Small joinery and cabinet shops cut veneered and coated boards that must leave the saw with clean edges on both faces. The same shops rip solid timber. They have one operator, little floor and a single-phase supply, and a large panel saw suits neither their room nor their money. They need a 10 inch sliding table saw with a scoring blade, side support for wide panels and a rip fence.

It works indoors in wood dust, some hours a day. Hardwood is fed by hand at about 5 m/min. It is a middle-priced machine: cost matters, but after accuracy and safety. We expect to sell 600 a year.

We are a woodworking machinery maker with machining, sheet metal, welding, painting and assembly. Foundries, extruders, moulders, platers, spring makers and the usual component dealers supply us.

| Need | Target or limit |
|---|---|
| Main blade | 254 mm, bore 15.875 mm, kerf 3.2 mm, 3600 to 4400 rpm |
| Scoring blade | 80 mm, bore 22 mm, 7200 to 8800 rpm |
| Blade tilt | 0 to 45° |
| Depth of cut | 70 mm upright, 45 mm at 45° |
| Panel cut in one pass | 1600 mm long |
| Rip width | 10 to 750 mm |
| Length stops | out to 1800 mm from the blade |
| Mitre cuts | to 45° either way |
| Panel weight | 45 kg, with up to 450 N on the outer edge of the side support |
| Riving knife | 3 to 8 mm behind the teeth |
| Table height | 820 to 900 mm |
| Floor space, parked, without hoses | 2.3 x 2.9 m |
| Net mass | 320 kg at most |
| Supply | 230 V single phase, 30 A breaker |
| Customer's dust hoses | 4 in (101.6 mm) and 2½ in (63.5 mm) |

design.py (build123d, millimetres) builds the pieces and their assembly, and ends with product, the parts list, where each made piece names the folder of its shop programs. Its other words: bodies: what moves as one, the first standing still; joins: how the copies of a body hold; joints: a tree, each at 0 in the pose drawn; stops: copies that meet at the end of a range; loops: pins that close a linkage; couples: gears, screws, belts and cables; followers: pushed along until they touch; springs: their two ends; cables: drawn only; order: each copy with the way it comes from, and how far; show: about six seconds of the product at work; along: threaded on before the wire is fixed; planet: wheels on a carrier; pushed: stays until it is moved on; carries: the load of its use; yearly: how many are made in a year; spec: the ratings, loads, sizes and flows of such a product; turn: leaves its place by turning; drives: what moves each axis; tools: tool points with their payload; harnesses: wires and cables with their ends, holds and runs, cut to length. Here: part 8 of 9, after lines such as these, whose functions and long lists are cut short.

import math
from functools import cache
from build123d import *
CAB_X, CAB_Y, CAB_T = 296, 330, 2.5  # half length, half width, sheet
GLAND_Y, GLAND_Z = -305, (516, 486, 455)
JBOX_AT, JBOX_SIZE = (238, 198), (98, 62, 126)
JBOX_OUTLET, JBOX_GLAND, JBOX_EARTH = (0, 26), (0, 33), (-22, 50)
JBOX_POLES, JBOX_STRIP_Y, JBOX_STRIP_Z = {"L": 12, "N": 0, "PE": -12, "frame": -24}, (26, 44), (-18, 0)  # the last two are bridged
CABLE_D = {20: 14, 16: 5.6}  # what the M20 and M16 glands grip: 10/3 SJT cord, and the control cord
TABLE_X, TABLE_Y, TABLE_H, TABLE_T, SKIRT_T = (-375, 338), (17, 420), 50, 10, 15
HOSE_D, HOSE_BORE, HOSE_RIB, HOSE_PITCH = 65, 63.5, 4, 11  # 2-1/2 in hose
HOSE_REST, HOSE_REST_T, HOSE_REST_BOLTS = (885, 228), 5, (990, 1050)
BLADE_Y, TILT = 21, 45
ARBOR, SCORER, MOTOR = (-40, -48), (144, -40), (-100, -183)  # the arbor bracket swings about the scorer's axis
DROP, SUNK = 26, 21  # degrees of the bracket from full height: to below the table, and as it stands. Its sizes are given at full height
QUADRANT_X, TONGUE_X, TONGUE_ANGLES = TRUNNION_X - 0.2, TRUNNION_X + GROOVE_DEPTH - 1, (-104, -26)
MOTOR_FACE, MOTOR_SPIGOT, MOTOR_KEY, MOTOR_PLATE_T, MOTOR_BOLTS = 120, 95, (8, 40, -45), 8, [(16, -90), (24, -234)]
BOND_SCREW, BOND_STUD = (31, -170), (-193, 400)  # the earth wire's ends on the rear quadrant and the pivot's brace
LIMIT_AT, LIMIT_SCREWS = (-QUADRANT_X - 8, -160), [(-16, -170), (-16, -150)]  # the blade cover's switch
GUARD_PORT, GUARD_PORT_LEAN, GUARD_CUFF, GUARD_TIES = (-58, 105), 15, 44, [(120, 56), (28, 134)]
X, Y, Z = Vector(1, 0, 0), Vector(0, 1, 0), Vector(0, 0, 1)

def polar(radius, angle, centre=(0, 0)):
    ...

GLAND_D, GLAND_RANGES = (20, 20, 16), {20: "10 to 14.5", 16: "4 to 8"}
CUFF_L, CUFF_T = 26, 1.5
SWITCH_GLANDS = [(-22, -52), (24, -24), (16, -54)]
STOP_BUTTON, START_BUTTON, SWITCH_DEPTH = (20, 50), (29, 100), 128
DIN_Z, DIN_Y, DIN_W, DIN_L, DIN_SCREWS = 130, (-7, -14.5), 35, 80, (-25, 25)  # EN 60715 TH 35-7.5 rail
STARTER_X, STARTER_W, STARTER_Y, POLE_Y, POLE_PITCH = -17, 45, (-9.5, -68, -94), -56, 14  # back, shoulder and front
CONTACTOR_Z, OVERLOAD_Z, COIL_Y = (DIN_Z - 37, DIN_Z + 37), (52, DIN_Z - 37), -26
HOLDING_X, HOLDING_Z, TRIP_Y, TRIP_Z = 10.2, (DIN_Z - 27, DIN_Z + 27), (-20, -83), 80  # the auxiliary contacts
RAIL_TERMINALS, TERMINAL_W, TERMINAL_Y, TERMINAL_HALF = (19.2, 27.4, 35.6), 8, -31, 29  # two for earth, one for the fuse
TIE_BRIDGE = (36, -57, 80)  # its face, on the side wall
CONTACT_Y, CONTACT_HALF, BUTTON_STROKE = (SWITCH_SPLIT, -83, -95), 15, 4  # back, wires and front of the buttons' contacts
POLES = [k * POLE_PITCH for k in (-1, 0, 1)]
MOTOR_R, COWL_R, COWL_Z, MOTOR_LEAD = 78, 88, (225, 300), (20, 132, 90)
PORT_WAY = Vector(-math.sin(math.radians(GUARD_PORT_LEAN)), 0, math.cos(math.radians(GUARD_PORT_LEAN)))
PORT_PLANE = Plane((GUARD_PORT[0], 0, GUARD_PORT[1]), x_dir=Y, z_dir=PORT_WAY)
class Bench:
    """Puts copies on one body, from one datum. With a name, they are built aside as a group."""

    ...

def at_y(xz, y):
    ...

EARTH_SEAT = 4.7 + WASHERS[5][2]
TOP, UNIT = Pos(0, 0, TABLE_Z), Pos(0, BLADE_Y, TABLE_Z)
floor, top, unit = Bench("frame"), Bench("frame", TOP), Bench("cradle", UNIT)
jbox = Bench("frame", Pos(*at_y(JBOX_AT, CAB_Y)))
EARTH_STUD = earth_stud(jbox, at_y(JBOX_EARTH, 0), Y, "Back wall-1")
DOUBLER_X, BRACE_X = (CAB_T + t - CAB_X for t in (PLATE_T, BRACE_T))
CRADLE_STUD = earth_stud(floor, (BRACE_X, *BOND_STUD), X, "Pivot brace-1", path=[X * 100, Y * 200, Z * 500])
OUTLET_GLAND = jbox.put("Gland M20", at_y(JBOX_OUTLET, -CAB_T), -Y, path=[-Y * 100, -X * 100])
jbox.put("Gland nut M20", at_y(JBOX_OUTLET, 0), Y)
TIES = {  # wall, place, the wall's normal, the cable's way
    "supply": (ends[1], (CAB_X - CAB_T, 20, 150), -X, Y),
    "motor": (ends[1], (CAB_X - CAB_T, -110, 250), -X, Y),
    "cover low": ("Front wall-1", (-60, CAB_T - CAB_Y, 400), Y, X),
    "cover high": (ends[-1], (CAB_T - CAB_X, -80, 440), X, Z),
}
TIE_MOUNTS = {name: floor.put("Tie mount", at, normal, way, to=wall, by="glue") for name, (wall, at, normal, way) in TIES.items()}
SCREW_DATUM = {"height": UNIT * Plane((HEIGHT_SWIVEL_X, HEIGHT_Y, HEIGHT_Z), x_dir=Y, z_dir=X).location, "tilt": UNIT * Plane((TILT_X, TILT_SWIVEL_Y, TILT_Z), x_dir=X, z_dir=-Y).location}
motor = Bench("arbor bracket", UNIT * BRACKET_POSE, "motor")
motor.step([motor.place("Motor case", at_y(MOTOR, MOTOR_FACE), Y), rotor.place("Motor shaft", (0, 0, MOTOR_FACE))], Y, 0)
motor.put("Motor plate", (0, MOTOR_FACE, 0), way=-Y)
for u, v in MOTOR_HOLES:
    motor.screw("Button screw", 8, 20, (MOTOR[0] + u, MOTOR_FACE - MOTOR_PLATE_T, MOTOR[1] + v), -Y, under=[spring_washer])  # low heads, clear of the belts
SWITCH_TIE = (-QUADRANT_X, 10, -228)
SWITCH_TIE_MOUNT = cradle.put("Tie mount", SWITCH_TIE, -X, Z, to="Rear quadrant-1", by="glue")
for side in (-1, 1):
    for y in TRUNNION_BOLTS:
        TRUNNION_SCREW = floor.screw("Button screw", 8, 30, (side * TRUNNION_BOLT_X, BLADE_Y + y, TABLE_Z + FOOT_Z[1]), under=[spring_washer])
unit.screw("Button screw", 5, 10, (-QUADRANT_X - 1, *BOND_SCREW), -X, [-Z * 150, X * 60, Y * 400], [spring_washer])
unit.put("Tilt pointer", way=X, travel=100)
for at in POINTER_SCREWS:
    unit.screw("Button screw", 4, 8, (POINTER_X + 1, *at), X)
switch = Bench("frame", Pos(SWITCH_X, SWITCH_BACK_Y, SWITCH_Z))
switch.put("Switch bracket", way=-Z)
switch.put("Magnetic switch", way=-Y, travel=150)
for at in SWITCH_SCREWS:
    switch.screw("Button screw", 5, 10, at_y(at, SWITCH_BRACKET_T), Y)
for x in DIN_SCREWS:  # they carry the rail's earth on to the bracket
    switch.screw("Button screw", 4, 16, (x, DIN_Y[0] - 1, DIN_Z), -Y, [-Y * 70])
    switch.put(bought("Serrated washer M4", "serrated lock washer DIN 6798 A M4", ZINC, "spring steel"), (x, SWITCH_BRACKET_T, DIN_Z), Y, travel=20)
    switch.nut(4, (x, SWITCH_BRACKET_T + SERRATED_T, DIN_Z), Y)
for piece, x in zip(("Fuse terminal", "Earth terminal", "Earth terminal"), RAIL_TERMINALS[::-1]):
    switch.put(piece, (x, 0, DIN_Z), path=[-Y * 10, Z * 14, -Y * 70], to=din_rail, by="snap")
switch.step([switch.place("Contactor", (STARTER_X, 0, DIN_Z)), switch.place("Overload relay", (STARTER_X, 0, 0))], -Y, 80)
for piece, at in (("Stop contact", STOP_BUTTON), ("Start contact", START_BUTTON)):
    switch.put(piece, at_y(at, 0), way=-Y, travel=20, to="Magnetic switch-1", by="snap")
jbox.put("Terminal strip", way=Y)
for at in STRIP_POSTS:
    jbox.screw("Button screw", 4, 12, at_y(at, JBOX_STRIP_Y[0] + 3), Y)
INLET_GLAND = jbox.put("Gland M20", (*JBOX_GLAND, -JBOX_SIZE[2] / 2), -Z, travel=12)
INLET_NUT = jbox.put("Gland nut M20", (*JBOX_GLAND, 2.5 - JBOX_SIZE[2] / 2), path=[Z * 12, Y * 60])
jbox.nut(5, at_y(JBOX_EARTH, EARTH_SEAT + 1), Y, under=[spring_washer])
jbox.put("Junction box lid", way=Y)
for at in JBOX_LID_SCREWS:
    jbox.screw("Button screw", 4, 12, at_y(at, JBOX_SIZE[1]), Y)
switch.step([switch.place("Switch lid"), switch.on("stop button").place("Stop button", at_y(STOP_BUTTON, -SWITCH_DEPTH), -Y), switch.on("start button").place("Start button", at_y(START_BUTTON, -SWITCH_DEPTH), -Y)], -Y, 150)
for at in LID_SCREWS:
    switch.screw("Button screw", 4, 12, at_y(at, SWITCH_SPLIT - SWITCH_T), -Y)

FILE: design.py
# ---- How it moves
def joint(name, kind, on, moves, bench, at, axis, span=None, **more):
    return {"name": name, "type": kind, "on": on, "moves": moves, "at": bench.point(*at), "axis": bench.way(axis), **({"range": span} if span else {}), **more}


def screw_joints(name, on, span, stands):
    shaft = Bench(on, SCREW_DATUM[name])
    return [joint(f"{name} swivel", "hinge", on, f"{name} swivel", shaft, (0, 0, 0), X),
            joint(f"{name} wheel", "hinge", f"{name} swivel", f"{name} wheel", shaft, (0, 0, 0), Z),
            joint(f"{name} nut", "slide", f"{name} swivel", f"{name} nut", shaft, (0, 0, -stands), Z, [stands - end for end in span])]


HOSE_WAY = [(-130, 26, 268), (-215, 112, 274), (-335, 280, 236), (-408, 540, 226), (-428, 770, 228), (TABLE_X[0] - HOSE_REST_T / 2, HOSE_REST[0] - BLADE_Y, HOSE_REST[1]), (-320, 940, 216), (-282, 1045, 152), (-268, 1122, 46), (-264, 1138, -40)]
HOSE_FLEXES = (150, 465)  # the stretch, from the guard's port, that takes up tilt and height


def guard_hose():
    """The suction hose and its wire helix, from the guard's port over the support; it goes on to the shop's extractor."""
    cuff = [PORT_PLANE.origin + PORT_WAY * reach for reach in (GUARD_CUFF + CUFF_L, GUARD_CUFF + CUFF_L + 8)]
    path = UNIT * Wire([Edge.make_line(*cuff), Edge.make_spline([cuff[1], *map(Vector, HOSE_WAY)], tangents=[PORT_WAY, -Z], scale=False)])
    skin, wire, side, length = [], {"guard": [], "frame": []}, Y, path.length
    for k in range(int(length / HOSE_PITCH) // 3 * 12 + 1):  # in quarter turns
        run = k * HOSE_PITCH / 4
        at, way = path.position_at(run / length), path.tangent_at(run / length)
        side, body = way.cross(side).normalized(), "guard" if run < HOSE_FLEXES[0] else "frame" if run > HOSE_FLEXES[1] else None
        if body:
            wire[body].append([body, at + side * HOSE_D / 2, way.cross(side)])
            skin += [[body, at, way]] * (k % 12 == 0)
    return [{"d": d, "finish": "#c9cacd plastic", "through": points} for d, points in ((HOSE_D, skin), *((HOSE_RIB, turns) for turns in wire.values()))]


MAINS_CABLE, MAINS_CORES = "3x10AWG SJT cable", (("black", 19), ("white", 19), ("green-yellow", 0))
JACKET = {20: 15, 16: 10}  # how far the cables' jackets reach into the switch


def mains_cable(start, end, nets):
    return {"kind": MAINS_CABLE, "d": CABLE_D[20], "from": start, "to": end, "cores": [[net, str(pin), str(pin), *core] for pin, (net, core) in enumerate(zip(nets, MAINS_CORES), 1)]}


def mains_tails(jacket, ends, nets):
    """A mains cable's cores, from where its jacket ends to their terminals."""
    return [[net, f"{jacket}.{pin}", end, f"AWG10 {colour}", amps] for pin, (net, end, (colour, amps)) in enumerate(zip(nets, ends, MAINS_CORES), 1)]


def ferrule(bench, copy, mouth, out, **more):
    return {"on": copy, "by": "ferrule", "at": bench.point(*mouth), "out": out, "fitted_in_place": True, **more}


def in_contactor(x, y, z=CONTACTOR_Z[1], **more):
    return ferrule(switch, "Contactor-1", (x, y, z), Z if z > DIN_Z else -Z, **more)


def in_contact(button, side, shift=0):
    x, z = {"Stop": STOP_BUTTON, "Start": START_BUTTON}[button]
    return ferrule(switch, f"{button} contact-1", (x + shift, CONTACT_Y[1], z + side * CONTACT_HALF), side * Z)


def in_strip(poles, side, **more):
    places = [JBOX_POLES[pole] for pole in poles.split()]
    return ferrule(jbox, "Terminal strip-1", (sum(places) / len(places), JBOX_GLAND[1], JBOX_STRIP_Z[side > 0]), side * Z, **more)


SUPPLY_NETS, MOTOR_NETS, STRIP_ROW = ("L", "N", "PE"), ("U1", "U2", "PE"), {"row": -X, "pitch": JBOX_POLES["L"]}

def wiring():
    """The switch's three cords share a spiral wrap to the cabinet and part just outside it."""
    lines, at = ("motor", "supply", "cover"), switch.point
    gx, gy, gz = CAB_X + 12, GLAND_Y, dict(zip(lines, GLAND_Z))
    poles, pair = STARTER_X - POLE_PITCH / 2, {"row": X, "pitch": POLE_PITCH}
    return {
        "name": "Mains", "after": INLET_NUT,
        "ends": {
            **{f"{line} jacket": {"on": "Magnetic switch-1", "by": "strip", "at": at(*gland, JACKET[d]), "along": Z} for line, gland, d in zip(lines, SWITCH_GLANDS, GLAND_D)},
            "line": in_contactor(poles, POLE_Y - 2, **pair),
            "load": ferrule(switch, "Overload relay-1", (poles, POLE_Y, OVERLOAD_Z[0]), -Z, **pair),
            **{f"{line} earth": ferrule(switch, f"Earth terminal-{k}", (x, TERMINAL_Y, DIN_Z + TERMINAL_HALF), Z) for line, k, x in zip(lines, (2, 1), RAIL_TERMINALS)},
            "stop": in_contact("Stop", -1),
            "start": in_contact("Start", -1, 2),
            "motor": {"on": "Motor case-1", "by": "lead", "at": motor.point(MOTOR[0] + MOTOR_LEAD[0], MOTOR_FACE + MOTOR_LEAD[2], MOTOR[1] - MOTOR_LEAD[1]), "out": motor.way(-Z)},
            "box jacket": {"on": OUTLET_GLAND, "by": "strip", "at": jbox.point(*at_y(JBOX_OUTLET, 7)), "along": Y},
            "supply": in_strip("L N", 1, **STRIP_ROW),
            "box earth": in_strip("PE", 1),
            "cover": {"on": "Limit switch-1", "by": "screw", "at": unit.point(*at_y(LIMIT_AT, 10)) - Z * 15, "out": -Z, "row": Y, "pitch": 6},
        },
        "holds": {
            **{f"{line} grip": {"by": "Magnetic switch-1", "at": at(*gland, 0), "along": Z} for line, gland in zip(lines, SWITCH_GLANDS)},
            "line tie": {"tie": "Magnetic switch-1", "at": at(TIE_BRIDGE[0] - 4, *TIE_BRIDGE[1:]), "along": Z},
            "switch end": {"at": (632, -240, 396), "along": Vector(*polar(1, 20))},
            "cabinet end": {"at": (422, -302, 461), "along": at_y(polar(1, -28), 0)},
            **{f"{line} gland": {"by": gland, "at": (gx, gy, gz[line]), "along": X} for line, gland in zip(lines, ("Gland M20-1", "Gland M20-2", "Gland M16-1"))},
            **{f"{name} tie": {"tie": TIE_MOUNTS[name], "at": Vector(place) + normal * (5.5 + CABLE_D[16 if "cover" in name else 20] / 2), "along": way} for name, (_, place, normal, way) in TIES.items()},
            "box gland": {"by": OUTLET_GLAND, "at": jbox.point(*at_y(JBOX_OUTLET, -15)), "along": Y},
            "cradle tie": {"tie": SWITCH_TIE_MOUNT, "at": unit.point(*SWITCH_TIE) - X * (5.5 + CABLE_D[16] / 2), "along": Z},
        },
        "runs": [
            ["supply jacket", 78, "line tie", 172, at(30, -59, 172), at(4, -58, 191), "line"],
            ["line tie", 146, at(33, -57, 172), at(30, -44, 184), "supply earth"],
            ["motor jacket", 33, "load"],
            ["motor jacket", 229, at(-4, -44, 38), at(18, -50, 68), at(19, -56, 164), at(19, -44, 180), "motor earth"],
            ["cover jacket", 41, at(18, -68, 20), "stop"],
            ["cover jacket", 95, at(33, -78, 36), "start"],
            ["box jacket", 39, "supply"],
            ["box jacket", 48, "box earth"],
            *([f"{line} jacket", JACKET[d], f"{line} grip", below, "switch end"] for line, d, below in zip(lines, GLAND_D, (95, 143, 131))),
            {"via": ["switch end", 237, (505, -285, 422), "cabinet end"], "cover": "spiral"},
            *(["cabinet end", length, f"{line} gland"] for line, length in zip(lines, (131, 119, 117))),
            ["motor gland", 510, (195, gy + 20, 450), (250, -260, 280), "motor tie", 780, (250, 60, 170), (130, 200, 200), (70, 230, 380), "motor"],
            ["supply gland", 675, (235, gy + 25, 430), (265, -295, 230), (278, -180, 150), "supply tie", 320, (245, 220, 210), "box gland", 22, "box jacket"],
            ["cover gland", 390, (200, -318, 430), "cover low tie", 460, (-220, -270, 370), (-280, -130, 350), "cover high tie", 275, (-265, -50, 540), "cradle tie", 52, "cover"],
        ],
        "wires": [
            *mains_tails("box jacket", ("supply.1", "supply.2", "box earth.1"), SUPPLY_NETS),
            *mains_tails("supply jacket", ("line.1", "line.2", "supply earth.1"), SUPPLY_NETS),
            *mains_tails("motor jacket", ("load.1", "load.2", "motor earth.1"), MOTOR_NETS),
            ["STOP", "cover jacket.1", "stop.1", "0.75 mm2 black", 0.1],
            ["READY", "cover jacket.2", "start.1", "0.75 mm2 white", 0.1],
        ],
        "cables": [
            mains_cable("box jacket", "supply jacket", SUPPLY_NETS),
            mains_cable("motor jacket", "motor", MOTOR_NETS),
            {"kind": "2x0.75 cable", "d": CABLE_D[16], "from": "cover jacket", "to": "cover", "cores": [["STOP", "1", "1", "black", 0.1], ["READY", "2", "2", "white", 0.1]]},
        ],
    }


def control_wiring():
    """The links of the coil circuit inside the magnetic switch."""
    (first, second, third), fuse_x = (STARTER_X + x for x in POLES), RAIL_TERMINALS[2]
    fuse = {side: ferrule(switch, "Fuse terminal-1", (fuse_x, TERMINAL_Y, DIN_Z + side * TERMINAL_HALF), side * Z) for side in (-1, 1)}
    trip = [ferrule(switch, "Overload relay-1", (STARTER_X + STARTER_W / 2, y, TRIP_Z), X) for y in TRIP_Y]
    links = [  # name, net, mm2, the two ends, length, and where it is led
        ("Line to fuse", "L", 1.5, in_contactor(first, POLE_Y + 3), fuse[1], 110, [(-18, -42, 190), (26, -27, 190)]),
        ("Fuse to overload", "FUSED", 0.75, fuse[-1], trip[0], 40, [(29, -21, 83)]),
        ("Overload to stop", "TRIP", 0.75, trip[1], in_contact("Stop", 1), 16, []),
        ("Start to holding contact", "READY", 0.75, in_contact("Start", -1, -2), in_contactor(HOLDING_X, POLE_Y, HOLDING_Z[0]), 55, [(19, -69, 70)]),
        ("Start to coil", "COIL", 0.75, in_contact("Start", 1), in_contactor(HOLDING_X, POLE_Y - 2.5, HOLDING_Z[1]), 80, [(23, -66, 150), (18, -63, 171)]),
        ("Holding contact to coil", "COIL", 0.75, in_contactor(HOLDING_X, POLE_Y + 2.5, HOLDING_Z[1]), in_contactor(third, COIL_Y), 44, [(4, -40, 178)]),
        ("Coil to neutral", "N", 1.5, in_contactor(first, COIL_Y), in_contactor(second, POLE_Y + 3), 45, [(-24, -39, 183)]),
    ]
    return [{"name": name, "after": INLET_NUT, "ends": {"a": a, "b": b}, "runs": [["a", length, *(switch.point(*at) for at in way), "b"]], "wires": [[net, "a.1", "b.1", f"{size} mm2 red", 0.1]]}
            for name, net, size, a, b, length, way in links]


def inlet_wiring():
    """The shop's supply lead into the junction box, the cabinet's earth wire, and the one that bridges the trunnions."""
    grip, jacket = (z - JBOX_SIZE[2] / 2 for z in (-12, 10))
    beside = Y * 6  # the cover switch's cord, whose tie mounts it shares
    return [
        {"name": "Supply", "after": INLET_NUT,
         "ends": {"box": in_strip("L N", -1, **STRIP_ROW), "earth": in_strip("frame", -1),
                  "jacket": {"on": INLET_GLAND, "by": "strip", "at": jbox.point(*JBOX_GLAND, jacket), "along": Z},
                  "mains": {"by": "open", "at": (60, CAB_Y + 90, 8), "out": X}},
         "holds": {"gland": {"by": INLET_GLAND, "at": jbox.point(*JBOX_GLAND, grip), "along": Z}},
         "runs": [["box", 31.5, "jacket"], ["earth", 42, "jacket"], ["jacket", jacket - grip, "gland", 260, (190, CAB_Y + 60, 25), "mains"]],
         "wires": mains_tails("jacket", ("box.1", "box.2", "earth.1"), SUPPLY_NETS),
         "cables": [mains_cable("mains", "jacket", SUPPLY_NETS)]},
        {"name": "Earth", "after": INLET_NUT,
         "ends": {"terminal": in_strip("frame", 1),
                  "stud": {"on": EARTH_STUD, "by": "ring M5", "at": jbox.point(*at_y(JBOX_EARTH, EARTH_SEAT)), "out": -Z, "row": Y}},
         "runs": [["terminal", 45, "stud"]],
         "wires": [["PE", "terminal.1", "stud.1", "AWG10 green-yellow"]]},
        {"name": "Cradle earth", "after": TRUNNION_SCREW,
         "ends": {"stud": {"on": CRADLE_STUD, "by": "ring M5", "at": (BRACE_X + EARTH_SEAT, *BOND_STUD), "out": Y, "row": X},
                  "cradle": {"on": "Rear quadrant-1", "by": "ring M5", "at": unit.point(-QUADRANT_X, *BOND_SCREW), "out": -Z, "row": -X}},
         "holds": {"wall tie": {"tie": TIE_MOUNTS["cover high"], "at": Vector(TIES["cover high"][1]) + X * 8 - beside, "along": Z},
                   "cradle tie": {"tie": SWITCH_TIE_MOUNT, "at": unit.point(*SWITCH_TIE) - X * 8 + beside, "along": Z}},
         "runs": [["stud", 122, "wall tie", 285, (-255, -48, 537), "cradle tie", 52, "cradle"]],
         "wires": [["PE", "stud.1", "cradle.1", "AWG10 flex green-yellow"]]},
    ]


RIGGER_CLAMPED = {"outrigger": 0}  # it goes with the slider, and the swing arm follows
BLADE_UP, KNIFE_OUT = {"blade drop": -SUNK}, 60
product = {
    "name": "10 inch sliding table saw",
    "yearly": 600,
